**Hand-over note: vacuum carafe for conference catering**

I visited a caterer that serves coffee and tea in meeting rooms. Its present jugs break when they are knocked over, and guests need two hands to pour. It wants a vacuum carafe with a handle, a spout and a stopper that stays in while pouring. Volume is 100,000 a year.

What they need:

- **Capacity:** eight cups of 140 ml and a little to spare, so at least 1.15 litres with the stopper shut.
- **Heat:** filled at 95 °C in a 20 °C room, the drink should still be at 65 °C after 12 hours.
- **Pouring:** one hand holds and tilts the jug, and the same hand's thumb opens it with no more than 15 N, even over fresh coffee. A cup should fill within 5 seconds, without glugging. The jug must shut itself when the thumb lets go.
- **Knocks:** tipped over on the table when full, it must not break, and may spill no more than a 15 ml spoonful.
- **Stopper:** staff refit it without looking, and it must be ready to pour every time.
- **Filling:** the brewer's nozzle is 38 mm across and must enter the open neck.
- **Storage:** each jug stands in a trolley bay 220 mm long, 150 mm wide and 260 mm high.
- **Weight:** no more than 1.0 kg empty.
- **Handling:** jugs are snatched off trays, so the handle and its fixing must carry three times the full weight.
- **Environment:** drinks up to 100 °C, and daily washing by hand. Everything the drink touches must meet the EU food-contact rules.

The maker presses stainless kitchenware and moulds its own plastics. It has deep-drawing presses but no bulging press.

---

**What the jug has to bear**

I aim for 1.3 litres, because nobody fills a jug to the brim. At about 0.9 kg empty it weighs 2.2 kg full, so three times that is 65 N on the handle. The vacuum loads both walls with 1 bar. Air shut in over hot coffee warms and adds pressure; I take 0.3 bar, which the valve must hold and the thumb must overcome.

**Two steel walls under a kilogram**

A glass vacuum insert insulates well but breaks when the jug falls over. I choose two walls of 304 stainless, 0.5 mm thick. The main walls weigh about 0.48 kg together; at 0.8 mm they would add 0.29 kg and take the jug past 1.0 kg.

The walls meet only at the mouth. A straight, open-topped liner 118 mm wide would offer 185 mm² of metal for heat to climb (π × 118 × 0.5). A neck about 54 mm wide offers 85 mm², and needs a much smaller stopper. The neck ring inside it leaves a 44 mm opening, which passes the 38 mm nozzle.

Along the taper the walls stay about 3 mm apart. The liner holds 0.33 litre in its straight part, 0.89 in its taper, and the rest in its dished floor, shoulder and neck. Both floors bulge toward the vacuum, so the air stretches them instead of bending a flat sheet. A getter pellet binds gas that the steel gives off later.

Between bare steel walls the drink would be at only 60 to 63 °C after 12 hours. A full jug stores 5.4 kJ/K, so that is a loss of about 0.074 W/K. Radiation makes up 0.030 of it (7.6 W/m²K × 0.063 m² × 0.064, if the steel's emissivity is 0.12). I therefore plate the liner's vacuum side with 0.005 mm of copper. At an emissivity of 0.03 it cuts the last factor to 0.025 and the radiation to 0.012 W/K. That leaves 0.056 W/K, and 68 °C after 12 hours (20 + 75 × e^(−0.056 × 43,200 / 5,400)). The neck stays bare, because copper there would let a quarter more heat climb.

**Opening the valve with one thumb**

A stopper that opens by a half turn needs a second hand, and stays open if the jug falls. I use a spring-shut valve under the stopper. It opens downward into the jug, so pressure inside helps to close it.

The sealing lip is 29 mm across, so 0.3 bar pushes on it with 20 N (660 mm² × 0.03 MPa). With 8.6 N of spring as the lip leaves its seat, the rod needs about 28 N. A plain push button would pass all of that to the thumb, nearly twice the limit. A lever pivoted on the spout side, with the rod 37.5 mm from its pivot and the thumb about 93 mm away, brings it down to 12 N.

The rod moves 3.9 mm. Its gasket is bent by 0.5 mm when shut, which leaves a ring gap of 3.4 mm. Two thirds of that gap, about 185 mm², carry drink; webs keep the last third for air. The outlet duct has about 170 mm² at its narrow end. A cup in 5 seconds is 28 ml/s, or 0.17 m/s there, which takes only a few millimetres of head. Air enters under the stopper's flange and through a vent at the rear.

**A stopper that always faces the spout**

A plug pushed in by hand could sit at any angle. This one has a single-start thread of 5 mm pitch, and a lug that meets a rib in the collar when the outlet faces the spout. The two overlap by 2.1 mm in height, so they meet side on.

The stop works only if the seal never holds the stopper short of it. A flat silicone ring 4 mm wide, squeezed by a fifth, would need about 250 N (620 mm² × 0.4 MPa). I use a lip that bends by 1 mm, at an estimated 19 N. Even with dry friction that is about 0.5 Nm at the lip.

**Hanging two kilograms from a plastic handle**

Brackets welded to the shell would mark its brushed face and put welds into the vacuum wall. Instead the handle is moulded with the collar. A neck ring, welded into the collar, screws into a thread rolled in the liner's neck.

With 65 N at 105 mm from the axis, the skirt bears on the shell 56 mm out on the far side, and the thread is pulled with about 190 N. The threads overlap by 1.2 mm over 400 degrees. The steel thread's crest is rounded, so about 0.7 mm of that bears, or some 125 mm²: 1.5 MPa on average. Four pawls click into flutes in the shell and keep the collar from unscrewing.

The handle is hollow, closed at the back by a welded cover. At its root the load makes 3.1 Nm, and the 16 × 22 mm tube with 2.2 mm walls sees about 8 MPa. Polypropylene (PP) yields at about 30 MPa cold and about half that at 60 °C, but this sum leaves out the unrounded corner where the tube meets the skirt, and the skirt's own wall.

An O-ring, 47 × 2.5 mm, seals the neck ring in the liner. It is squeezed radially by 20%, so the seal does not depend on how far the collar is screwed down.

**Making 100,000 a year**

Shell and liner are deep drawn neck first, because there is no bulging press. That leaves their wide ends open for separate bottoms. Bead, throat and thread are then rolled into the liner's neck. Bottoms, base cover and getter cap are drawn too, with rounded corners.

Collar, neck ring, handle cover, stopper body, deck, stopper cover and valve are injection moulded in PP, which stands hot drinks and suits food contact. Walls are mostly 2 to 3 mm and drafted. The threads on the neck ring and stopper body are freed by split moulds; the collar's covers only 300 degrees in an open well, so it needs no turning core. The retainer is acetal, so that it can snap onto the rod. The lever is die-cast zinc, chrome plated. The two lip gaskets are compression-moulded silicone, and the spring is coiled from 0.9 mm stainless wire.

Bought parts are the two silicone O-rings, the getter and the solder glass.

**Order of assembly**

1. Weld the liner to its bottom, dip it mouth up in the copper bath as far as the neck, push it into the shell from below and weld the mouth.
2. Spot-weld the getter under its cap on the outer bottom, and weld that into the shell's foot.
3. Evacuate in the furnace, mouth down, and melt the glass over the hole. Weld in the base cover and brush the shell.
4. Weld neck ring and handle cover to the collar, fit the O-ring and screw the collar on.
5. Lay the rod seal in the stopper body and weld the deck over it. Fit the gaskets, push the rod up, add the spring and snap in the retainer.
6. Swing the lever into the stopper cover, snap the cover on, and screw in the stopper.

**Check against the brief**

- **Capacity, 1.15 litres:** met, 1.31.
- **65 °C after 12 hours:** to be tested. I estimate 68 °C with the coppered liner, but the 3 °C to spare are no more than the spread of my estimate.
- **Thumb force, 15 N:** missed at the 1 bar that can build up without a relief valve; with one, to be tested. At 0.3 bar I calculate 12 N at the middle of the overhang and 14 N close to the cover; friction at the rod seal and the pins comes on top.
- **Cup in 5 seconds, no glugging:** the passages are large enough; to be tested.
- **Shuts itself:** to be tested. The spring still pushes with 7.9 N when shut, and must overcome the rod seal's friction and bend the lip.
- **Knocked over:** to be tested. About 6 ml stays above the shut valve and 3 ml in the well, and this can run out.
- **Stopper ready to pour:** met, once it is turned until the lug stops it.
- **38 mm nozzle:** met, 44 mm opening.
- **Trolley bay:** met, 197 × 133 × 232 mm.
- **Mass, 1.0 kg:** met, 0.88 kg.
- **Three times full weight:** not shown yet at the handle's root, whose corner needs a radius and, with the skirt behind it, a stress calculation. Met by calculation at the neck thread (1.5 MPa on average, against about 10 MPa for hot PP); the welds are to be tested. The handle's tip gives an estimated 3.8 mm.
- **Food contact:** suitable materials; migration to be tested.
- **Daily washing by hand:** not met yet. The stopper's deck drains through the lever's notch, but the base cover is held by six weld spots, which let water in behind it. It needs a tight seam or a drain hole.

There is no relief valve. If the pressure reached a full 1 bar, as it can when cold air is shut in over coffee at 95 °C (warming adds 0.26 bar and steam up to 0.8), the lever would need about 30 N, and scalding coffee could spray out. Before release the stopper needs a relief valve that is open while the jug stands and shuts as it tips, since one that opened only at 0.3 bar would still allow a spray, and would drive drink out of a fallen jug. Its place and its way of opening again still have to be worked out. The gasket fills the ring round the stopper's neck, so the passage must go through the gasket, the valve or the neck's wall, which is bare for nearly 5 mm below the gasket. A plain ball would stick once the jug is righted: one of steel, 6 mm across, weighs 9 mN, and on a 2 mm hole 0.03 bar is enough to hold it up. What the relief valve lets out when a hot jug is tipped over, and whether it opens again afterwards, must be tested.

The weld at the foot lies 2 mm above the table, so a jug set down askew lands on the base cover's rounded edge, up to a tilt of about 40°. At 0.6 mm the weld would strike from 13°. In a fall the weld has no guard, and no pad supports the liner if the jug is dropped. A jug tipped right over rolls onto that weld too. The foot therefore still needs a guard round the weld, and the jolt of the full liner on its neck must be worked out, to show whether the liner needs a support.

design.py (build123d, millimetres) builds the pieces and their assembly, and ends with product, the parts list, where each made piece names the folder of its shop programs. Its other words: bodies: what moves as one, the first standing still; joins: how the copies of a body hold; joints: a tree, each at 0 in the pose drawn; holds_by: the pair that keeps a setting, or hand, or load; stops: copies that meet at the end of a range; followers: pushed along until they touch; springs: their two ends; order: each copy with the way it comes from, and how far; show: about six seconds of the product at work; comes_out: pulls right out; yearly: how many are made in a year; spec: the ratings, loads, sizes and flows of such a product; turn: leaves its place by turning; lead: screwed in along its way.

FILE: design.py
"""Vacuum carafe, 1.3 litre, with a lever stopper. The spout points to -x, the handle to +x."""
from functools import cache
from math import atan, cos, degrees, radians, sin, tan

from build123d import *


# Steel body; heights from the floor
FOOT_R, SEAM_R, SEAM_Z, RIM_Z = 66.5, 57, 148, 214
SHEET, BOTTOM_SHEET, THIN_SHEET = 0.5, 0.7, 0.4
EDGE_Z, FOOT_Z = 2, 8.6  # the welded edge, so high that the base cover lands first, and the top of the straight foot
LAP_Z, SHOULDER_Z = 159, 165  # the lap under the collar's skirt, and the neck's root
NECK_R, NECK_Z, MOUTH_R, MOUTH_Z = 34, 172, 27.5, 179.6
THROAT_R, THROAT_Z, NECK_THREAD_Z, NECK_TURN = 25.6, 164, 170, 400  # the gasket's seat in the liner, and the thread above it
FLUTES, FLUTE_R, FLUTE_DEPTH, FLUTE_Z = 24, 3, 0.8, 153  # the collar's pawls click into them
LINER_R, LINER_Z, LINER_LAP, LINER_KNEE_Z = 60, 38, 3, 58
LINER_TOP_R, LINER_TOP_Z, BEAD_R, BEAD_Z = 53.3, 149, 23.5, 156.3  # a bead under the throat shuts the gasket in
LINER_FLOOR_Z, LINER_FLOOR_R, LINER_DISH = 21, 26, 6  # dished to bear the air's pressure
BOTTOM_R, BOTTOM_Z, KNEE_R, KNEE_Z, CROWN_Z = FOOT_R - SHEET, 7, 36, 13, 15.5  # the outer bottom's dome
DIMPLE_R, DIMPLE_Z, EXHAUST_D = 6, 17.5, 1.5  # evacuation port
GETTER_D, GETTER_H, CAP_R, CAP_VENT_D = 8, 3, 12, 2.5
DOME = atan((KNEE_Z - BOTTOM_Z) / (BOTTOM_R - KNEE_R))
GETTER_SEAT = Location(((BOTTOM_R + KNEE_R) / 2, 0, (BOTTOM_Z + KNEE_Z) / 2), (0, degrees(DOME), 0))

# Collar and neck ring; heights from the rim, as for the handle and the stopper
WALL, PLAY = 2.2, 0.2
RIM_R, SKIRT_R, SKIRT_Z = 51.5, 57.2, SEAM_Z - RIM_Z
SKIRT_LAND, SKIRT_SEAT, LAP_PLAY = 0.9, 1.4, 0.4  # the skirt's chamfer is drawn down on the shell's step
PAWLS, PAWL_R, PAWL_BITE = 4, 1.5, 0.6
RECESS_R, STEP_Z = 45, -6
WELL_R, WELL_Z, LEDGE_Z, OPENING_R, SILL_Z = 39, -28, -30, 22, -23.5
FLOOR_Z, SUMP = LEDGE_Z - 3.2, 0.8  # the floor lies so close under the stopper that little drink stays there
NECK_CORD, GLAND, GLAND_Z = 2.5, 2, -53.8  # takes an O-ring 47 x 2.5
SPOUT_X, SPOUT_SLOPE, SPOUT_TIP_R, SPOUT_LIP = -78.5, 37, 4.5, 1
PITCH, THREAD_Z, THREAD_GAP = 5, -15, 30  # the collar's thread stops 30 degrees either side of the spout
THREAD_DEPTH, THREAD_CREST, ROLLED_CREST, FLANK, THREAD_PLAY = 1.5, 0.9, 1.8, 25, 0.3
WELL_CREST = 1.6  # of the stopper's thread and the collar's: so wide that the stopper can't sink and foul the rests with its lug
STOP_W, STOP_BITE, STOP_ANGLE, REST_ANGLE, STOP_GAP = 3, 2.1, 90, 22, 0.5  # a lug on a rib ends the stopper's turn; two more ribs bear the thumb
BARB = 0.7  # the cover's bead catches at 45 degrees, so that it strips from its mould
SHEAR = 0.25  # interference across each ultrasonic shear joint: it is moulded on, and drawn melted away
RIB, KEY_W, DRAFT, WEB_Y, WEB_Z = 1.2, 1.5, 0.6, 5, -45

# Handle: x and z of the spine, its fall in degrees, half thickness, half width
GRIP = [(48, -10.5, 0, 8.5, 11), (59, -13, 8, 8, 11), (70, -15.5, 15, 8, 11), (82, -19.5, 24, 8, 11),
        (92, -25, 38, 8.5, 11), (100, -33.5, 58, 9.5, 11), (104, -46, 78, 10.5, 11), (105.5, -58, 88, 11, 11),
        (105.5, -70, 90, 12, 11.5), (105.5, -82, 90, 12.5, 12), (106, -95, 88, 11.5, 11.5),
        (107.5, -106, 85, 9.5, 10), (109, -116, 86, 7.5, 8), (110.5, -125.5, 90, 5.5, 5.5)]
GRIP_WALL, ROOT_X = 2.2, 58  # the cover begins at ROOT_X
POCKET_W, POCKET_H, POCKET_Z = 15, 9, -12.5  # cores out the root
TONGUE, TONGUE_H = 1.1, 2  # along both rims of the cover
STRUT_X, STRUT_Y, STRUT_Z = 114, 3.5, -46

# Stopper
COVER_R, COVER_TOP_R, COVER_Z = 43, 42.4, 16.3
BODY_R, BODY_Z, FLANGE_R, FLANGE_Z, UPSTAND_Z = 37.2, -26.2, 42, -2.2, 7
SEAT_R, SEAT_W, SEAT_Z, CROSS_Z = 13, 3.2, -36, -9
DUCT, VENT, DUCT_Z = (16, 12), (6, 4), -23.8  # width and height of the drink's way and the air's, and their floor
AIRWAY_W, AIRWAY_DEPTH = 8, 0.9
GUIDE_R, GUIDE_Z, GUIDE_PLAY, AIR_ANGLE = 4.6, -29, 0.1, 60  # webs at AIR_ANGLE either side of the vent carry the guide
DECK_R, DECK_Z, DECK_H, BOSS_R, SPIGOT_R, SPIGOT_H = 35.6, -1, 2, 5.8, 4.4, 5
SNAP_Z, SNAP_PLAY = 2.6, 0.05
KEY_ANGLES = [side * 35 * n for side in (1, -1) for n in (1, 2, 3, 4)]
ROD_D, SEAL_CORD, SEAL_R, SEAL_W = 5, 1.8, 4, 2.4  # the guide's mouth takes an O-ring 5 x 1.8 of 50 Shore A
SEAL_Z = DECK_Z - DECK_H - SEAL_W / 2
HEAD_R, HEAD_H, HUB_R, GROOVE_D, KNOB_Z, STROKE = 14.5, 2, 8, 3.5, 15, 3.8
WIRE, SPRING_D, COILS, SPRING_FREE, SPRING_FITTED = 0.9, 11.5, 3.5, 17.7, 12  # 1.4 N/mm, 7.9 N shut
RETAINER_R, RETAINER_H, RETAINER_Z, THROAT = 7, 2, DECK_Z + SPRING_FITTED, 3
LEVER_W, LEVER_FRONT, LEVER_TAIL, LEVER_H, TAIL_H, LEVER_WALL = 20, -20, 69, 7, 5.3, 1.5
PIVOT_X, PIVOT_Z, PIN_D, NOSE_W, NOSE_H, CHEEK, LUG = -37.5, 11, 3, 7, 3.8, 14, 2
TAB_X, TAB_L, TAB_H, TAB_GAP = 30, 9, 2.3, 1.3  # the gap lets the valve always reach its seat
LIFT = degrees(atan(TAB_GAP / (TAB_X + TAB_L / 2 - PIVOT_X)))
SWING = degrees(atan(STROKE / -PIVOT_X))
NOTCH_Z = PIVOT_Z - (COVER_R - PIVOT_X) * tan(radians(SWING))  # the lever's stop

# The lip gaskets are of silicone, 45 Shore A, and drawn free
STOPPER_GASKET, STOPPER_GASKET_WEB, STOPPER_GASKET_HUB = BODY_Z - LEDGE_Z + 1, 1.2, 5  # 19 N bend its lip by 1
LIP_R, STOPPER_GASKET_R = 24.6, 28
HUB_RIB, HUB_RIB_H = 0.8, 2  # lies in a groove of the stopper's neck
VALVE_GASKET, VALVE_GASKET_WEB, VALVE_SQUEEZE, STRETCH = 3.5, 1.5, 0.5, 0.6
HEAD_Z = SEAT_Z + VALVE_SQUEEZE - VALVE_GASKET

# The collar's thread lies on the upper flank of the stopper's
NUT_Z = THREAD_Z + WELL_CREST + (BODY_R + 2 * THREAD_DEPTH - WELL_R) * tan(radians(FLANK)) + 0.03
NUT_START = Location((0, 0, NUT_Z + PITCH * THREAD_GAP / 360), (0, 0, 180 + THREAD_GAP))
WAIST_Z = NUT_Z + PITCH / 2
# The neck ring's thread lies under the liner's
SCREW_Z = NECK_THREAD_Z - RIM_Z - (THREAD_CREST + ROLLED_CREST) / 2 - (THREAD_DEPTH - THREAD_PLAY) * tan(radians(FLANK)) - 0.03


def profile(*corners):
    """A closed section in the XZ plane through corners (x, z) or (x, z, radius)."""
    with BuildSketch(Plane.XZ) as section:
        with BuildLine():
            Polyline([c[:2] for c in corners], close=True)
        make_face()
        for x, z, radius in (c for c in corners if len(c) == 3):
            fillet(section.vertices().sort_by_distance((x, z, 0))[0], radius)
    return section.sketch


def sheet(corners, thickness):
    """The section of a drawn wall: corners lie on one face, and the metal to the left of their run."""
    points, other = [Vector(c[:2]) for c in corners], []
    runs = [(b - a).normalized() for a, b in zip(points, points[1:])]
    for corner, point, before, after in zip(corners, points, runs[:1] + runs, runs + runs[-1:]):
        moved = point + Vector(0, 0, 1).cross(before + after) * (thickness / (1 + before.dot(after)))
        inside = before.cross(after).Z > 0
        other.append((moved.X, moved.Y, *(r - thickness if inside else r + thickness for r in corner[2:])))
    return profile(*corners, *other[::-1])


def rib(side, tip=RIB):
    """A drafted rib that hangs from above: side is its outline in the XZ plane, tip its thickness at the lower edge."""
    size = side.bounding_box()
    with BuildPart() as web:
        with BuildSketch(Plane.XY.offset(size.min.Z)):
            Rectangle(200, tip)
        extrude(amount=size.size.Z, taper=-DRAFT)
        extrude(side, 5, both=True, mode=Mode.INTERSECT)
    return web.part


def skirt_r(z):
    """Outer radius of the collar at a height from its rim."""
    return RIM_R + (SKIRT_R - RIM_R) * z / SKIRT_Z


def well_r(z):
    """Radius of the well below its thread."""
    return WELL_R + 0.3 * (z - WAIST_Z) / (WELL_Z - WAIST_Z)


def lap_r(z):
    """Outer radius of the shell inside the collar's skirt, at a height from the floor."""
    return skirt_r(z - RIM_Z) - WALL - LAP_PLAY


def thread(root_r, crest_r, angle, crest=THREAD_CREST, *radius):
    """A right-hand thread rib that starts on +x at z = 0; its foot is sunk into the wall, its crest may be rounded."""
    foot_r = root_r + (root_r - crest_r) / 4
    half = crest / 2
    foot = half + abs(foot_r - crest_r) * tan(radians(FLANK))
    with BuildPart() as rib:
        with BuildLine():
            Helix(PITCH, PITCH * angle / 360, root_r)
        sweep(profile((foot_r, -foot), (crest_r, -half, *radius), (crest_r, half, *radius), (foot_r, foot)), is_frenet=True)
    return rib.part


# The shell's outer face from foot to mouth; its step, at 45 degrees, is the skirt's seat
SEAT_LINE, LAP_ROOT = SEAM_Z + SKIRT_R - SKIRT_LAND, lap_r(SEAM_Z + 2)
SHELL = [(FOOT_R, EDGE_Z), (FOOT_R, FOOT_Z, 30), (SEAM_R, SEAT_LINE - SEAM_R, 2), (LAP_ROOT, SEAT_LINE - LAP_ROOT, 1.5), (lap_r(LAP_Z), LAP_Z, 3),
         (NECK_R, SHOULDER_Z, 2), (NECK_R, NECK_Z, 3), (MOUTH_R + 2 * SHEET, MOUTH_Z - 3.5, 2), (MOUTH_R + 2 * SHEET, MOUTH_Z)]


def flutes(grow):
    """The flutes in the shell's lap, grown by a thickness."""
    r, lean = FLUTE_R + grow, degrees(atan((SKIRT_R - RIM_R) / SKIRT_Z))
    with BuildPart() as flute:
        revolve(profile((0, -r), (r, -r, r - 0.5), (r, 15), (0, 15)))
    return [place * Location((0, 0, FLUTE_Z), (0, lean, 0)) * flute.part for place in PolarLocations(lap_r(FLUTE_Z) + FLUTE_R - FLUTE_DEPTH, FLUTES, 180 / FLUTES)]


def make_shell(line=SHELL):
    with BuildPart() as solid:
        revolve(profile(*[(r - SHEET / 2, z - SHEET / 2, *radius) for r, z, *radius in SHELL], (0, MOUTH_Z), (0, EDGE_Z)))
    with BuildPart() as shell:
        revolve(sheet(line, SHEET))
        add([flute & solid.part for flute in flutes(SHEET)])
        add(flutes(0), mode=Mode.SUBTRACT)
    return shell.part


# Outer faces of the other drawn pieces
LINER = [(LINER_R - SHEET, LINER_Z), (LINER_R - SHEET, LINER_KNEE_Z, 30), (LINER_TOP_R, LINER_TOP_Z, 10),
         (BEAD_R, BEAD_Z, 1.2), (THROAT_R + SHEET, BEAD_Z + 2.6, 1.5), (THROAT_R + SHEET, THROAT_Z, 1.5), (MOUTH_R + SHEET, THROAT_Z + 2.4, 1.5), (MOUTH_R + SHEET, MOUTH_Z)]
# a flared socket leads the liner in, and a joggle stops it flush
LINER_BOTTOM = [(0, LINER_FLOOR_Z), (LINER_FLOOR_R, LINER_FLOOR_Z, 200), (LINER_R - SHEET, LINER_FLOOR_Z + LINER_DISH, 10),
                (LINER_R - SHEET, LINER_Z - 1.4, 1), (LINER_R, LINER_Z - 0.4, 1.5), (LINER_R, LINER_Z + LINER_LAP, 2),
                (LINER_R + SHEET, LINER_Z + LINER_LAP + 1.2, 2), (LINER_R + SHEET, LINER_Z + LINER_LAP + 2)]
OUTER_BOTTOM = [(BOTTOM_R, EDGE_Z), (BOTTOM_R, BOTTOM_Z, 3), (KNEE_R, KNEE_Z, 60), (DIMPLE_R, CROWN_Z, 2), (DIMPLE_R / 2, DIMPLE_Z, 2.5), (0, DIMPLE_Z)]
BASE_R = BOTTOM_R - BOTTOM_SHEET - 0.05
BASE_COVER = [(0, 1.2), (BASE_R - 13, 1.2, 3), (BASE_R - 10, 0, 3), (BASE_R, 0, 1.6), (BASE_R, BOTTOM_Z - 2.5)]
CUP_R = GETTER_D / 2 + PLAY + THIN_SHEET
GETTER_CAP = [(CAP_R, THIN_SHEET), (CUP_R, THIN_SHEET, 1), (CUP_R, GETTER_H + THIN_SHEET, 1.4), (0, GETTER_H + THIN_SHEET)]


def make_liner():
    with BuildPart() as liner:
        revolve(sheet(LINER, SHEET))
        # the thread is rolled in from outside
        crest_r, spare = MOUTH_R - THREAD_DEPTH, degrees(SHEET / MOUTH_R)
        with Locations((0, 0, NECK_THREAD_Z)):
            add(thread(MOUTH_R, crest_r, NECK_TURN, ROLLED_CREST, SHEET + 0.4))
        with Locations(Location((0, 0, NECK_THREAD_Z + PITCH * spare / 360), (0, 0, spare))):
            add(thread(MOUTH_R + SHEET, crest_r + SHEET, NECK_TURN - 2 * spare, ROLLED_CREST - 2 * SHEET * tan(radians(45 - FLANK / 2)), 0.4), mode=Mode.SUBTRACT)
    return liner.part


def make_liner_bottom():
    with BuildPart() as bottom:
        revolve(sheet(LINER_BOTTOM, SHEET))
    return bottom.part


def make_outer_bottom():
    with BuildPart() as bottom:
        revolve(sheet(OUTER_BOTTOM, BOTTOM_SHEET))
        Hole(EXHAUST_D / 2)
    return bottom.part


def make_base_cover():
    with BuildPart() as cover:
        revolve(sheet(BASE_COVER, THIN_SHEET))
    return cover.part


def make_getter_cap():
    with BuildPart() as cap:
        revolve(sheet(GETTER_CAP, THIN_SHEET))
        Hole(CAP_VENT_D / 2)
    return cap.part


def make_getter():
    with BuildPart() as pellet:
        revolve(profile((0, 0), (GETTER_D / 2, 0), (GETTER_D / 2, GETTER_H, 1), (0, GETTER_H)))
    return pellet.part


def make_vacuum_plug():
    """Solder glass as it lies after melting, in the dimple and its hole."""
    with BuildPart() as plug:
        revolve(profile((0, 0), (EXHAUST_D / 2, 0), (EXHAUST_D / 2, -BOTTOM_SHEET), (2.1, -BOTTOM_SHEET), (2.6, -1.8), (0, -1.8)))
    return plug.part


def beak(inset, top, bottom):
    """The spout's body less a wall: a parabola that slants down into the collar."""
    slope, length = radians(SPOUT_SLOPE), 52
    tip = SPOUT_X + inset / sin(slope) - (top + SPOUT_LIP) / tan(slope)
    half = (2 * (SPOUT_TIP_R - inset * 0.35) * length) ** 0.5
    with BuildPart() as body:
        with BuildSketch(Plane.XY.offset(top)):
            with BuildLine():
                side = Bezier((tip + length, -half), (tip - length, 0), (tip + length, half))
                Line(side @ 1, side @ 0)
            make_face()
        extrude(amount=(top - bottom) / sin(slope), dir=(cos(slope), 0, -sin(slope)))
    return body.part


def step_rib(inner, outer, y, low, high):
    """A stout radial rib along +x, between the collar's step and the stopper's flange."""
    with BuildPart() as block:
        with Locations(((inner + outer) / 2, y, (low + high) / 2)):
            Box(outer - inner, STOP_W, high - low)
    return block.part


def make_collar():
    """Skirt, rim, spout, handle and an open well, whose thread of less than a turn needs no turning core."""
    with BuildPart() as collar:
        revolve(profile(
            (SKIRT_R, SKIRT_Z), (skirt_r(-0.4), -0.4), (RIM_R - 0.4, 0), (RECESS_R, 0, 0.5), (RECESS_R - 1, STEP_Z, 0.6), (WELL_R + 0.1, STEP_Z, 0.6),
            (WELL_R, WAIST_Z), (well_r(WELL_Z + 0.5), WELL_Z + 0.5), (well_r(WELL_Z) + 0.3, WELL_Z), (WELL_R + WALL, WELL_Z),
            (WELL_R + WALL + 0.3, STEP_Z - WALL, 0.8), (RECESS_R + 0.9, STEP_Z - WALL, 2), (RECESS_R + 1.8, -WALL, 0.6),
            (skirt_r(-WALL) - WALL, -WALL, 0.6), (SKIRT_R - SKIRT_LAND - SKIRT_SEAT, SKIRT_Z + SKIRT_SEAT), (SKIRT_R - SKIRT_LAND, SKIRT_Z)))
        # spout, with a square lip; its sill lets the last drops run back into the stopper's duct
        spout = beak(0, -SPOUT_LIP, SILL_Z - WALL)
        with BuildPart():
            add(spout)
            extrude(spout.faces().sort_by(Axis.Z)[-1], SPOUT_LIP, dir=(0, 0, 1))
            revolve(profile((0, 1), (RECESS_R + 1, 1), (RECESS_R + 1, -1), (RECESS_R - 0.5, STEP_Z - 1), (WELL_R + 1, STEP_Z - 1),
                            (WELL_R + 1, SKIRT_Z), (0, SKIRT_Z)), mode=Mode.SUBTRACT)
        add(beak(WALL, 1, SILL_Z), mode=Mode.SUBTRACT)
        with Locations(NUT_START):
            add(thread(WELL_R, WELL_R - THREAD_DEPTH, 360 - 2 * THREAD_GAP, WELL_CREST))
        # two webs tie the skirt to the well behind the handle
        web = rib(profile((WELL_R + 1, STEP_Z - 1), (RECESS_R, STEP_Z - 1), (RECESS_R + 1, -1), (RIM_R - 1.4, -1),
                          (skirt_r(WEB_Z) - 1.4, WEB_Z), (WELL_R + 1, WELL_Z + 3)), 0.9)
        with GridLocations(0, 2 * WEB_Y, 1, 2):
            add(web)
        # the stop and the rests on the step
        for angle, y in ((STOP_ANGLE, -STOP_W / 2), (REST_ANGLE, 0), (-REST_ANGLE, 0)):
            add(Rot(0, 0, angle) * step_rib(WELL_R + 0.2, RECESS_R, y, STEP_Z - 1, FLANGE_Z - STOP_GAP))
        # round pawls, which fade into the skirt, keep the collar from unscrewing
        with BuildPart():
            with BuildSketch(Plane.XY.offset(FLUTE_Z - RIM_Z)):
                with PolarLocations(lap_r(FLUTE_Z) - PAWL_BITE + PAWL_R, PAWLS, 180 / PAWLS + 180 / FLUTES):
                    Circle(PAWL_R)
            extrude(amount=18, taper=-DRAFT)
            add(collar_form(-WALL / 2), mode=Mode.INTERSECT)
        add(handle())
    return collar.part


def make_neck_ring(shear=0):
    """The well's floor: the stopper seals on its ledge, and its spigot screws into the liner and carries the neck gasket."""
    root, gland, rim = THROAT_R - 0.35, THROAT_R - GLAND, WELL_Z + 2.5
    top, low, pan = GLAND_Z + NECK_CORD / 2 + 0.6, BEAD_Z - RIM_Z, BODY_Z - SUMP
    weld = [(well_r(WELL_Z) + shear, WELL_Z), (well_r(rim) + shear, rim)]
    with BuildPart() as ring:
        revolve(profile(
            (OPENING_R + 0.5, LEDGE_Z, 0.5), (OPENING_R, low), (gland - 0.4, low), (gland - 0.03, low + 1), (gland + 0.03, top, 0.3), (root, top),
            (root, FLOOR_Z, 1), (STOPPER_GASKET_R + 2, FLOOR_Z, 2), (STOPPER_GASKET_R + 5, WELL_Z - 2, 1),
            (WELL_R + WALL, WELL_Z - 2), (WELL_R + WALL, WELL_Z), *weld, (WELL_R - 0.1, SILL_Z - 0.1), (BODY_R + THREAD_PLAY + 0.1, SILL_Z - 0.1),
            (BODY_R + THREAD_PLAY, pan, 3), (STOPPER_GASKET_R + 2.5, pan, 1), (STOPPER_GASKET_R + 0.8, LEDGE_Z, 1)))
        with Locations((0, 0, SCREW_Z)):
            add(thread(root, MOUTH_R - THREAD_PLAY, NECK_TURN))
    return ring.part


@cache
def grip(inset):
    """The handle's solid form, less a wall."""
    rows = GRIP[:-1] + [(GRIP[-1][0], GRIP[-1][1] + inset, *GRIP[-1][2:])]
    with BuildPart() as body:
        for x, z, fall, thick, wide in rows:
            a = radians(fall)
            with BuildSketch(Plane((x, 0, z), (-sin(a), 0, -cos(a)), (cos(a), 0, -sin(a)))):
                with BuildLine():
                    Spline([((thick - inset) * cos(radians(t)), (wide - inset) * sin(radians(t))) for t in range(0, 360, 30)], periodic=True)
                make_face()
        loft()
        if not inset:
            fillet(body.faces().sort_by(Axis.Z)[0].edges(), 2.5)
    return body.part

def behind(shift, start):
    """All that lies behind the handle's spine, moved outward by shift, from x = start on."""
    spine = [(x + shift * sin(radians(a)), z + shift * cos(radians(a))) for x, z, a, *_ in GRIP]
    (x0, z0), (x1, z1) = spine[0], spine[-1]
    with BuildPart() as side:
        with BuildSketch(Plane.XZ):
            with BuildLine():
                line = Spline((x0 - 11, z0 + 2), *spine[:-1], (x1, z1 - 0.3))
                Polyline(line @ 1, (x1, -200), (200, -200), (200, 50), (x0 - 11, 50), line @ 0)
            make_face()
        extrude(amount=60, both=True)
        split(bisect_by=Plane.YZ.offset(start))
    return side.part


def collar_form(grow):
    """The cone of the collar's skirt, from which the handle grows."""
    with BuildPart() as cone:
        revolve(profile((0, 60), (skirt_r(60) + grow, 60), (skirt_r(-200) + grow, -200), (0, -200)))
    return cone.part


def tongues(shear=0, reach=0, flash=0):
    """The half-lap along both rims of the cover; with reach and flash, its rebate in the handle."""
    with BuildPart() as rails:
        for x, z, fall, thick, wide in GRIP:
            a, out, back = radians(fall), wide - TONGUE - 0.2 + shear, wide - 2 * TONGUE - 0.2 - reach
            with BuildSketch(Plane((x, 0, z), (-sin(a), 0, -cos(a)), (cos(a), 0, -sin(a)))):
                Polygon((TONGUE_H + flash, out - 0.1), (-TONGUE_H - 0.5, out + 0.1), (-TONGUE_H - 0.5, back - 0.1), (TONGUE_H + flash, back + 0.1), align=None)
        loft()
        split(bisect_by=Plane.YZ.offset(ROOT_X))
        split(bisect_by=Plane.XY.offset(GRIP[-2][1] - 3 - flash))
        mirror(about=Plane.XZ)
    return rails.part

def handle():
    """The handle's root, a closed tube, and the front half of its grip."""
    with BuildPart() as half:
        add(grip(0))
        add(grip(GRIP_WALL).split(Plane.YZ.offset(ROOT_X)), mode=Mode.SUBTRACT)
        add(behind(0, ROOT_X), mode=Mode.SUBTRACT)
        add(tongues(reach=2, flash=0.3), mode=Mode.SUBTRACT)
        with BuildSketch(Plane.YZ.offset(ROOT_X)):
            with Locations((0, POCKET_Z)):
                SlotOverall(POCKET_W, POCKET_H)
        extrude(amount=RECESS_R - ROOT_X, taper=1, mode=Mode.SUBTRACT)
        # two ribs stiffen the bend
        with BuildPart():
            with BuildSketch(Plane.YZ.offset(STRUT_X)):
                with GridLocations(2 * STRUT_Y, 0, 2, 1):
                    Rectangle(RIB - 0.2, 2 * -STRUT_Z)
            extrude(amount=RECESS_R - STRUT_X, taper=-DRAFT)
            add(grip(GRIP_WALL / 2), mode=Mode.INTERSECT)
            add(behind(0, ROOT_X) - grip(GRIP_WALL + PLAY), mode=Mode.SUBTRACT)
        add(collar_form(-WALL / 2), mode=Mode.SUBTRACT)
    return half.part


def make_handle_cover(shear=0):
    with BuildPart() as cover:
        add(grip(0))
        add(grip(GRIP_WALL), mode=Mode.SUBTRACT)
        add(behind(0, ROOT_X), mode=Mode.INTERSECT)
        add(tongues(shear))
    return cover.part


def cover_r(z):
    """Inner radius of the stopper cover's skirt."""
    return COVER_R - WALL + (COVER_TOP_R - COVER_R) * z / COVER_Z


def rod_r(z):
    """Radius of the valve's drafted rod, which has its nominal size in the seal at half stroke."""
    return ROD_D / 2 + (SEAL_Z + STROKE / 2 - z) * tan(radians(DRAFT))


def duct(width, height, grow=0):
    """A passage from the valve's chamber toward -x; it widens outward."""
    with BuildPart() as way:
        for x, draft in ((0, 0.7), (-BODY_R - 2, 0)):
            with BuildSketch(Plane.YZ.offset(x)):
                with Locations((0, DUCT_Z + height / 2)):
                    RectangleRounded(width + 2 * grow - draft, height + 2 * grow - draft, height / 4 + grow)
        loft()
    return way.part


def hood(width, height):
    """The wall round a duct, on the stopper's floor."""
    with BuildPart() as wall:
        with BuildSketch(Plane.YZ):
            with Locations((0, DUCT_Z - WALL / 2)):
                arch = Trapezoid(width + 2 * WALL + 0.4, height + 1.5 * WALL + 0.2, 89, align=(Align.CENTER, Align.MIN))
            fillet(arch.vertices().group_by(Axis.Y)[-1], height / 4 + WALL)
        extrude(amount=-BODY_R)
        Cylinder(BODY_R - 1, 100, mode=Mode.INTERSECT)
    return wall.part


def chamber():
    """The room above the valve's seat."""
    with BuildPart() as room:
        with Locations(Location((0, 0, SEAT_Z), (0, 0, 90))):
            Cone(SEAT_R, SEAT_R - 0.4, CROSS_Z - WALL - SEAT_Z, align=(Align.CENTER, Align.CENTER, Align.MIN))
    return room.part


def make_stopper_body():
    bore_r, neck_r, tower_r, floor = rod_r(GUIDE_Z) + GUIDE_PLAY, SEAT_R + SEAT_W, SEAT_R + WALL, BODY_Z + WALL
    hub, up, ledge, groove = BODY_Z - STOPPER_GASKET_HUB, cover_r(UPSTAND_Z) - 0.1, DECK_Z - DECK_H, cover_r(SNAP_Z) - 0.1 - BARB
    low, high = hub - PLAY / 2, hub + HUB_RIB_H + PLAY / 2
    with BuildPart() as body:
        # seat, neck with the gasket's groove, cup, flange, grooved upstand, the deck's ledge, cross wall and boss
        revolve(profile(
            (0, SEAT_Z), (neck_r - 0.15, SEAT_Z, 0.3), (neck_r - 0.05, low), (neck_r - HUB_RIB, low), (neck_r - HUB_RIB, high), (neck_r, high),
            (neck_r + 0.05, BODY_Z), (BODY_R - 0.3, BODY_Z, 3), (BODY_R, FLANGE_Z, 0.5), (FLANGE_R, FLANGE_Z), (FLANGE_R, 0),
            (groove, 0), (groove, SNAP_Z - BARB), (groove + BARB, SNAP_Z), (up, UPSTAND_Z - 2), (up - 0.8, UPSTAND_Z),
            (up - WALL, UPSTAND_Z), (up - WALL - 0.2, 0), (DECK_R, DECK_Z), (DECK_R, ledge), (BODY_R - WALL - 0.2, ledge), (BODY_R - WALL - 0.6, floor, 1),
            (tower_r, floor, 1), (tower_r - 0.3, CROSS_Z, 2), (BOSS_R + 0.1, CROSS_Z, 0.6), (BOSS_R, ledge), (0, ledge)))
        start = THREAD_GAP - 10
        with Locations(Location((0, 0, THREAD_Z + PITCH * start / 360), (0, 0, 180 + start))):
            add(thread(BODY_R - 0.2, BODY_R + THREAD_DEPTH, 360 - 2 * start, WELL_CREST))
        # this lug meets the collar's stop when the duct faces the spout
        add(Rot(0, 0, STOP_ANGLE) * step_rib(BODY_R - 1, FLANGE_R - 0.2, STOP_W / 2, FLANGE_Z - STOP_GAP - STOP_BITE, FLANGE_Z + 1))
        # the drink leaves by the duct at the front, and air comes in under the flange and by the vent at the rear
        for size, angle in ((DUCT, 0), (VENT, 180)):
            add(hood(*size), rotation=(0, 0, angle))
            add(duct(*size), rotation=(0, 0, angle), mode=Mode.SUBTRACT)
        add(chamber(), mode=Mode.SUBTRACT)
        with BuildSketch(Plane.YZ.offset(BODY_R - AIRWAY_DEPTH)):  # a groove leads the air past the thread
            with Locations((0, DUCT_Z + VENT[1] / 2)):
                RectangleRounded(AIRWAY_W, STEP_Z + 1 - DUCT_Z - VENT[1] / 2, 1, align=(Align.CENTER, Align.MIN))
        extrude(amount=3, taper=-5, mode=Mode.SUBTRACT)
        # the guide reaches down near the seat, and its two webs part the air's way from the drink's
        revolve(profile((0, GUIDE_Z), (GUIDE_R - 0.3, GUIDE_Z), (GUIDE_R, CROSS_Z - 1), (0, CROSS_Z - 1)))
        web = rib(profile((GUIDE_R - 1, GUIDE_Z + 0.5), (HUB_R, SEAT_Z + 1.5), (SEAT_R + 1, SEAT_Z + 1.5), (SEAT_R + 1, CROSS_Z - 1), (GUIDE_R - 1, CROSS_Z - 1)))
        for angle in (AIR_ANGLE, -AIR_ANGLE):
            add(web, rotation=(0, 0, angle))
        revolve(profile((0, GUIDE_Z), (bore_r + 0.3, GUIDE_Z), (bore_r, GUIDE_Z + 0.5), (rod_r(ledge - SEAL_W) + GUIDE_PLAY, ledge - SEAL_W),
                        (SEAL_R, ledge - SEAL_W), (SEAL_R, ledge - 0.3), (SEAL_R + 0.2, ledge), (0, ledge)), mode=Mode.SUBTRACT)
        # notches for the cover's keys, and one for the lever, through which the deck drains
        with BuildSketch(Plane.XY.offset(SNAP_Z + 0.4)):
            for angle in KEY_ANGLES:
                with PolarLocations(up, 1, angle):
                    Rectangle(8, KEY_W + 3 * PLAY)
        with BuildSketch(Plane.XY.offset(DECK_Z)):
            with Locations((up, 0)):
                Rectangle(16, LEVER_W + 2)
        extrude(amount=UPSTAND_Z + 2, taper=-1, mode=Mode.SUBTRACT)
        # posts that keep the lever's pins in their notches
        with BuildSketch(Plane.XY.offset(DECK_Z)):
            with Locations([(PIVOT_X, side * (NOSE_W / 2 + 1.5 * LUG + 3 * PLAY)) for side in (1, -1)]):
                Rectangle(2.6, LUG)
        extrude(amount=PIVOT_Z - PIN_D / 2 - PLAY - DECK_Z, taper=DRAFT)
    return body.part


def make_stopper_deck(shear=0):
    """Seals the body's hollow as an insulating cell, shuts in the rod seal, and seats the spring."""
    under, bore, top = DECK_Z - DECK_H, ROD_D / 2 + 0.3, DECK_Z + SPIGOT_H
    with BuildPart() as deck:
        revolve(profile(
            (bore, under), (BOSS_R - shear, under), (BOSS_R - shear, under - 1.2), (BOSS_R + 0.3, under - 2), (BOSS_R + 1.4, under - 2), (BOSS_R + 1.5, under, 0.5),
            (DECK_R - 0.2, under), (DECK_R + shear, under + 0.5), (DECK_R + shear, DECK_Z), (SPIGOT_R, DECK_Z), (SPIGOT_R - 0.1, top, 0.6), (bore + 0.1, top)))
    return deck.part


def make_stopper_cover():
    ceiling, bead, catch = COVER_Z - WALL, cover_r(SNAP_Z) - BARB, SNAP_Z + 0.1 - SNAP_PLAY
    with BuildPart() as cover:
        revolve(profile(
            (0, COVER_Z), (COVER_TOP_R, COVER_Z, 1.2), (COVER_R, 0, 0.4), (cover_r(0), 0), (bead, catch - BARB - 0.6), (bead, catch - BARB),
            (bead + BARB, catch), (cover_r(ceiling), ceiling, 0.6), (0, ceiling)))
        # notched lugs for the lever's pins
        front, low, half, top = 1.7 - COVER_R, PIVOT_Z - 2, PIN_D / 2 + 0.15, PIVOT_Z + PIN_D / 2 + 0.05
        lug = profile((front, low), (PIVOT_X - half - 0.1, low), (PIVOT_X - half, top, PIN_D / 2), (PIVOT_X + half, top, PIN_D / 2),
                      (PIVOT_X + half + 0.1, low), (PIVOT_X + 4, low), (PIVOT_X + 5, ceiling + 1), (front, ceiling + 1))
        with GridLocations(0, NOSE_W + 2 * PLAY + LUG, 1, 2):
            add(rib(lug, LUG - 0.1))
        # keys that carry the hand's torque into the body
        key = profile((bead - 2, SNAP_Z + 1), (COVER_R - 1.5, SNAP_Z + 1), (COVER_R - 1.5, ceiling + 1), (bead - 2.5, ceiling + 1))
        for angle in KEY_ANGLES:
            add(rib(key, KEY_W), rotation=(0, 0, angle))
        # slot for the lever, which runs down the rear of the skirt
        with BuildSketch(Plane.XY.offset(NOTCH_Z)):
            with Locations((LEVER_FRONT - 0.3, 0)):
                RectangleRounded(80, LEVER_W + 2 * PLAY, 1, align=(Align.MIN, Align.CENTER))
        extrude(amount=COVER_Z, taper=-1, mode=Mode.SUBTRACT)
    return cover.part


def lever_form(inset):
    """The lever's bar, less a wall; the origin is on the pivot."""
    front, tail, half = LEVER_FRONT - PIVOT_X + inset, LEVER_TAIL - PIVOT_X - inset, LEVER_W / 2 - inset
    with BuildPart() as bar:
        with BuildSketch() as plan:
            with BuildLine():
                Polyline((tail - 2.5, half), (front, half), (front, -half), (tail - 2.5, -half))
                ThreePointArc((tail - 2.5, -half), (tail, 0), (tail - 2.5, half))
            make_face()
            fillet(plan.vertices().group_by(Axis.X)[-1], 3.5 - inset)
            fillet(plan.vertices().group_by(Axis.X)[0], 1.5)
        extrude(amount=LEVER_H + 1)
        draft(bar.faces().sort_by(Axis.Z)[1:-1], Plane.XY, 2 if inset else 1)
        split(bisect_by=Plane((front, 0, LEVER_H - inset), z_dir=(LEVER_H - TAIL_H, 0, tail - front)), keep=Keep.BOTTOM)
        fillet(bar.faces().sort_by(Axis.Z)[-1].edges(), 0.5 if inset else 0.7)
    return bar.part


def nose(inset):
    """Outline of the lever's nose, less a wall: narrow between the lugs, it flares to the bar's width and runs on beneath it."""
    front, narrow, wide = LEVER_FRONT - PIVOT_X, NOSE_W / 2 - inset, LEVER_W / 2 - inset
    half = [(inset - NOSE_H / 2, narrow), (6.5 + inset / 2, narrow), (front - 4 + inset / 2, wide), (front + CHEEK + inset, wide)]
    with BuildSketch() as plan:
        Polygon(*[(x, -y) for x, y in half], *half[::-1], align=None)
        fillet(plan.vertices().filter_by_position(Axis.X, 3, front), 3)
    return plan.sketch


def make_lever():
    front, rod = LEVER_FRONT - PIVOT_X, -PIVOT_X
    with BuildPart() as lever:
        add(lever_form(0))
        # the nose, under the cover, with its pivot pins; its cheeks carry the bending on into the bar's sides
        with BuildPart():
            extrude(nose(0), NOSE_H / 2, both=True, taper=2)
            extrude(profile((-NOSE_H / 2, -NOSE_H / 2, 1), (front + 4, -NOSE_H / 2, 10), (front + CHEEK, 0), (front + CHEEK, NOSE_H / 2), (-NOSE_H / 2, NOSE_H / 2, 1)),
                    LEVER_W, both=True, mode=Mode.INTERSECT)
        Cylinder(PIN_D / 2, NOSE_W + 4 * LUG + 4 * PLAY, rotation=(90, 0, 0))
        # tabs under the cover stop the lever's lift
        with Locations((rod + TAB_X, 0, COVER_Z - WALL - TAB_GAP - PIVOT_Z)), GridLocations(0, LEVER_W + 1, 1, 2):
            Box(TAB_L, 2 * LUG - 1, TAB_H, align=(Align.CENTER, Align.CENTER, Align.MAX))
        add(lever_form(LEVER_WALL), mode=Mode.SUBTRACT)
        extrude(nose(LEVER_WALL), -NOSE_H, taper=-2, mode=Mode.SUBTRACT)
        # a pad pushes the rod
        with Locations((rod, 0, KNOB_Z - PIVOT_Z)):
            Cone(ROD_D / 2, ROD_D / 2 + 1, 1.8, align=(Align.CENTER, Align.CENTER, Align.MIN))
    return lever.part


def make_valve():
    rod, waist, back, catch = ROD_D / 2, GROOVE_D / 2, HEAD_Z - HEAD_H, RETAINER_Z + RETAINER_H
    with BuildPart() as valve:
        revolve(profile(
            (0, HEAD_Z + 3.5), (1.2, HEAD_Z + 3.5), (HUB_R - 1.5, back, 1), (HEAD_R, back, 0.6), (HEAD_R, HEAD_Z, 0.6),
            (HUB_R, HEAD_Z, 1), (rod_r(HEAD_Z + 6), HEAD_Z + 6, 3), (rod_r(RETAINER_Z - 2), RETAINER_Z - 2), (waist, RETAINER_Z - 0.3),
            (waist, catch), (rod, catch, 0.15), (rod, KNOB_Z, 1.5), (0, KNOB_Z)))
    return valve.part


def make_retainer():
    """A horseshoe that snaps under the rod's knob from the side, while the spring is held down."""
    bore = GROOVE_D / 2 + PLAY / 2
    with BuildPart() as ring:
        revolve(profile((bore, 0), (RETAINER_R, 0), (RETAINER_R, RETAINER_H, 0.5), (bore, RETAINER_H)))
        # a flared throat, and a relief behind the bore that lets the arms spring
        with BuildSketch():
            Polygon((0, THROAT / 2), (0, -THROAT / 2), (bore, -THROAT / 2), (RETAINER_R, -THROAT), (RETAINER_R, THROAT), (bore, THROAT / 2), align=None)
            SlotOverall(RETAINER_R + 1.5, 1.6)
        extrude(amount=RETAINER_H, mode=Mode.SUBTRACT)
    return ring.part


def make_spring():
    with BuildPart() as spring:
        with BuildSketch():
            Circle(SPRING_D / 2)
            Circle(SPRING_D / 2 - WIRE, mode=Mode.SUBTRACT)
        extrude(amount=SPRING_FITTED)
    return spring.part


def make_rod_seal():
    with BuildPart() as ring:
        Torus((ROD_D + SEAL_CORD) / 2, SEAL_CORD / 2)
    return ring.part


def make_neck_gasket():
    with BuildPart() as ring:
        Torus(THROAT_R - GLAND - 0.1 + NECK_CORD / 2, NECK_CORD / 2)
    return ring.part


def make_stopper_gasket():
    """Its hub grips the stopper's neck; its lip points inward, so the jug's pressure adds to its push on the ledge. z = 0 is the face against the stopper."""
    bore, web, hub, tip = SEAT_R + SEAT_W - STRETCH, -STOPPER_GASKET_WEB, -STOPPER_GASKET_HUB, -STOPPER_GASKET
    with BuildPart() as gasket:
        revolve(profile((bore, 0), (STOPPER_GASKET_R, 0, 0.5), (STOPPER_GASKET_R, web - 1, 1), (LIP_R + 0.3, tip), (LIP_R - 0.2, tip), (LIP_R - 0.8, tip + 0.7, 0.3),
                        (LIP_R + 0.8, web - 0.6, 0.5), (LIP_R + 0.8, web, 0.3), (bore + 2.2, web, 0.8), (bore + 2, hub, 0.5),
                        (bore - HUB_RIB, hub), (bore - HUB_RIB, hub + HUB_RIB_H), (bore, hub + HUB_RIB_H)))
    return gasket.part


def make_valve_gasket():
    """Stretched over the rim of the valve's head; the spring bends its lip, drawn free, on the seat. z = 0 is the head's upper face."""
    bore, edge, under, web, tip = HEAD_R - 0.3, HEAD_R + 1.8, -HEAD_H - 1.5, VALVE_GASKET_WEB, SEAT_R + 1.5
    with BuildPart() as gasket:
        revolve(profile((HUB_R + 1.5, 0), (bore, 0, 0.5), (bore, -HEAD_H, 0.5), (bore - 2.5, -HEAD_H), (bore - 2.5, under, 0.5), (edge, under, 1),
                        (edge, web, 1), (tip - 1.7, web), (tip, web + 1.1), (tip, VALVE_GASKET, 0.4), (tip - 1, VALVE_GASKET), (tip - 4.2, web),
                        (HUB_R + 1.5, web, 0.5)))
    return gasket.part


if __name__ == "__main__":
    rim = Location((0, 0, RIM_Z))
    assembly = Compound(children=[
        Location() * make_shell(),  # Shell-1
        Location() * make_liner(),  # Liner-1
        Location() * make_liner_bottom(),  # Liner bottom-1
        Location() * make_outer_bottom(),  # Outer bottom-1
        Location((0, 0, DIMPLE_Z)) * make_vacuum_plug(),  # Vacuum plug-1
        GETTER_SEAT * make_getter(),  # Getter-1
        GETTER_SEAT * make_getter_cap(),  # Getter cap-1
        Location() * make_base_cover(),  # Base cover-1
        rim * Location((0, 0, GLAND_Z)) * make_neck_gasket(),  # Neck gasket-1
        rim * make_collar(),  # Collar-1
        rim * make_neck_ring(),  # Neck ring-1
        rim * make_handle_cover(),  # Handle cover-1
        rim * make_stopper_body(),  # Stopper body-1
        rim * Location((0, 0, BODY_Z)) * make_stopper_gasket(),  # Stopper gasket-1
        rim * make_stopper_deck(),  # Stopper deck-1
        rim * make_stopper_cover(),  # Stopper cover-1
        rim * Location((PIVOT_X, 0, PIVOT_Z)) * make_lever(),  # Lever-1
        rim * make_valve(),  # Valve-1
        rim * Location((0, 0, HEAD_Z)) * make_valve_gasket(),  # Valve gasket-1
        rim * Location((0, 0, SEAL_Z)) * make_rod_seal(),  # Rod seal-1
        rim * Location((0, 0, DECK_Z)) * make_spring(),  # Spring-1
        rim * Location((0, 0, RETAINER_Z)) * make_retainer(),  # Retainer-1
    ])


def made(folder, material, finish):
    return {"folder": folder, "material": material, "finish": finish}


STEEL, UP, DOWN, OFF_DOME = "stainless steel 304", [0, 0, 1], [0, 0, -1], [sin(DOME), 0, cos(DOME)]
UNSCREW = 360 - THREAD_GAP + 5
TILT = 15  # the lever goes in tail first, through the notch, and swings up into its lugs
product = {
    "name": "Vacuum carafe, 1.3 litre",
    "yearly": 100000,
    "pieces": {
        "Shell": made("shell", STEEL, "brushed stainless steel"),
        "Liner": made("liner", STEEL, "stainless steel"),  # once welded to its bottom, copper-plated on the vacuum side up to the neck
        "Liner bottom": made("liner_bottom", STEEL, "stainless steel"),
        "Outer bottom": made("outer_bottom", STEEL, "stainless steel"),
        "Getter cap": made("getter_cap", STEEL, "stainless steel"),
        "Base cover": made("base_cover", STEEL, "stainless steel"),
        "Collar": made("collar", "PP", "#23262c plastic"),  # the skirt is textured, the rim and the handle are polished
        "Neck ring": made("neck_ring", "PP", "#23262c plastic"),
        "Handle cover": made("handle_cover", "PP", "#23262c plastic"),
        "Stopper body": made("stopper_body", "PP", "#30343a plastic"),
        "Stopper cover": made("stopper_cover", "PP", "#23262c plastic"),
        "Stopper deck": made("stopper_deck", "PP", "#30343a plastic"),
        "Lever": made("lever", "zinc", "chrome"),
        "Valve": made("valve", "PP", "#30343a plastic"),
        "Retainer": made("retainer", "acetal (POM)", "white plastic"),
        "Spring": made("spring", STEEL, "stainless steel"),
        "Stopper gasket": made("stopper_gasket", "silicone", "#8c9cf0 rubber"),
        "Valve gasket": made("valve_gasket", "silicone", "#8c9cf0 rubber"),
        "Neck gasket": {"bought": "ORING 47x2.5", "material": "silicone", "finish": "#8c9cf0 rubber"},
        "Rod seal": {"bought": "ORING 5x1.8", "material": "silicone", "finish": "#8c9cf0 rubber"},
        "Getter": {"bought": "zirconium alloy getter pellet 8 x 3", "material": "zirconium alloy, sintered metal", "finish": "dark grey", "grams": 0.8},
        "Vacuum plug": {"bought": "solder glass bead for vacuum sealing", "material": "glass", "finish": "dark grey", "grams": 0.1},
    },
    "bodies": {
        "jug": ["Shell-1"],
        "stopper": ["Stopper body-1", "Stopper gasket-1", "Stopper deck-1", "Rod seal-1", "Stopper cover-1", "Spring-1"],
        "lever": ["Lever-1"],
        "valve": ["Valve-1", "Valve gasket-1", "Retainer-1"],
    },
    "joins": [
        ["Liner bottom-1", "Liner-1", "weld"],  # laser, all round
        ["Liner-1", "Shell-1", "weld"],  # edge weld at the mouth
        ["Outer bottom-1", "Shell-1", "weld"],  # edge weld at the foot
        ["Getter cap-1", "Outer bottom-1", "weld"],  # spot welds
        ["Vacuum plug-1", "Outer bottom-1", "solder"],  # a glass seal, fused in the vacuum furnace
        ["Base cover-1", "Outer bottom-1", "weld"],  # six laser spots
        ["Neck ring-1", "Collar-1", "weld"],  # ultrasonic shear joint, tight all round
        ["Collar-1", "Shell-1", "snap"],  # the pawls in the flutes; the thread in the liner carries the weight
        ["Handle cover-1", "Collar-1", "weld"],  # ultrasonic shear joints along both tongues, the horn at 45 degrees
        ["Stopper deck-1", "Stopper body-1", "weld"],  # ultrasonic shear joints at rim and boss
        ["Stopper cover-1", "Stopper body-1", "snap"],
        ["Retainer-1", "Valve-1", "snap"],
    ],

    "joints": [
        {"name": "unscrew", "type": "screw", "on": "jug", "moves": "stopper", "at": [0, 0, RIM_Z], "axis": UP, "pitch": PITCH,
         "range": [0, UNSCREW], "comes_out": True, "holds_by": ["Stopper gasket-1", "Neck ring-1"]},
        {"name": "press", "type": "hinge", "on": "stopper", "moves": "lever", "at": [PIVOT_X, 0, RIM_Z + PIVOT_Z], "axis": [0, 1, 0], "range": [-LIFT, SWING]},
        # the lever bears on the rim of the knob's flat top, which adds a tenth to the stroke
        {"name": "valve", "type": "slide", "on": "stopper", "moves": "valve", "at": [0, 0, RIM_Z], "axis": DOWN, "range": [0, STROKE + 0.1]},
    ],
    "stops": [
        {"joint": "unscrew", "at": 0, "between": ["Stopper body-1", "Collar-1"]},
        {"joint": "press", "at": -LIFT, "between": ["Lever-1", "Stopper cover-1"]},
        {"joint": "press", "at": SWING, "between": ["Lever-1", "Stopper cover-1"]},
        {"joint": "valve", "at": 0, "between": ["Valve gasket-1", "Stopper body-1"]},
    ],
    "followers": [{"joint": "valve", "between": ["Valve-1", "Lever-1"], "toward": -1}],
    "springs": [{"copy": "Spring-1", "from": ["stopper", [0, 0, RIM_Z + DECK_Z]], "to": ["valve", [0, 0, RIM_Z + RETAINER_Z]]}],

    "order": [
        {"group": "liner", "steps": [{"put": ["Liner-1"]}, {"put": ["Liner bottom-1"], "from": DOWN, "travel": 20}]},
        {"group": "bottom", "steps": [{"put": ["Outer bottom-1"]}, {"put": ["Getter-1"], "from": OFF_DOME, "travel": 10},
                                      {"put": ["Getter cap-1"], "from": OFF_DOME, "travel": 10}]},
        {"put": ["Shell-1"]},
        {"put": ["@liner"], "from": DOWN, "travel": 185},
        {"put": ["@bottom"], "from": DOWN, "travel": 20},
        {"put": ["Vacuum plug-1"], "from": DOWN, "travel": 20},
        {"put": ["Base cover-1"], "from": DOWN, "travel": 10},
        {"group": "collar", "steps": [{"put": ["Collar-1"]}, {"put": ["Neck ring-1"], "from": DOWN, "travel": 45},
                                      {"put": ["Handle cover-1"], "from": [1, 0, 1], "travel": 70},
                                      {"put": ["Neck gasket-1"], "from": DOWN, "travel": 45}]},
        {"put": ["@collar"], "path": [[0, 0, 1.25 * PITCH], [0, 0, 95]], "lead": PITCH, "at": [0, 0, RIM_Z]},
        {"group": "valve", "steps": [{"put": ["Valve-1"]}, {"put": ["Valve gasket-1"], "from": UP, "travel": 60}]},
        {"group": "cover", "steps": [{"put": ["Stopper cover-1"]},
                                     {"put": ["Lever-1"], "turn": {"at": [COVER_R, 0, RIM_Z + PIVOT_Z], "axis": [0, 1, 0], "angle": -TILT},
                                      "path": [[-32 * cos(radians(TILT)), 0, -32 * sin(radians(TILT))], [0, 0, -30]]}]},
        {"group": "stopper", "steps": [{"put": ["Stopper body-1"]}, {"put": ["Rod seal-1"], "from": UP, "travel": 20},
                                       {"put": ["Stopper deck-1"], "from": UP, "travel": 20}, {"put": ["Stopper gasket-1"], "from": DOWN, "travel": 15},
                                       {"put": ["@valve"], "from": DOWN, "travel": 60}, {"put": ["Spring-1"], "from": UP, "travel": 30},
                                       {"put": ["Retainer-1"], "path": [[-12, 0, 0], [0, 0, 15]]}, {"put": ["@cover"], "from": UP, "travel": 20}]},
        {"put": ["@stopper"], "path": [[0, 0, PITCH], [0, 0, 45]], "lead": PITCH, "at": [0, 0, RIM_Z]},
    ],
    "show": [{"move": {"press": SWING}, "seconds": 1}, {"move": {"press": 0}, "seconds": 0.7},
             {"move": {"unscrew": UNSCREW}, "seconds": 1.5}, {"move": {"unscrew": 0}, "seconds": 1.5},
             {"move": {"press": SWING}, "seconds": 0.8}, {"move": {"press": 0}, "seconds": 0.6}],
    "spec": {
        "size": [197, 133, 232],
        "grams": 880,
        # three times the full weight, on the grip; the handle bears it together with its welded cover
        "loads": [{"on": "Collar-1", "newtons": 65, "way": UP, "at": [GRIP[7][0], 0, RIM_Z + GRIP[7][1]]}],
        "work": [{"drive": "press", "by": "finger", "out": "valve", "travel": STROKE}],
        "use": "wet",
        # the pressure is that of air shut in over a hot drink, and the bore is the ring gap under the seat
        "flows": [{"of": "hot water", "bar": 0.3, "in": [0, 0, 150], "out": [-45, 0, RIM_Z - 15], "open": {"press": SWING}, "shut": {"press": 0}, "bore": 3}],
    },
}
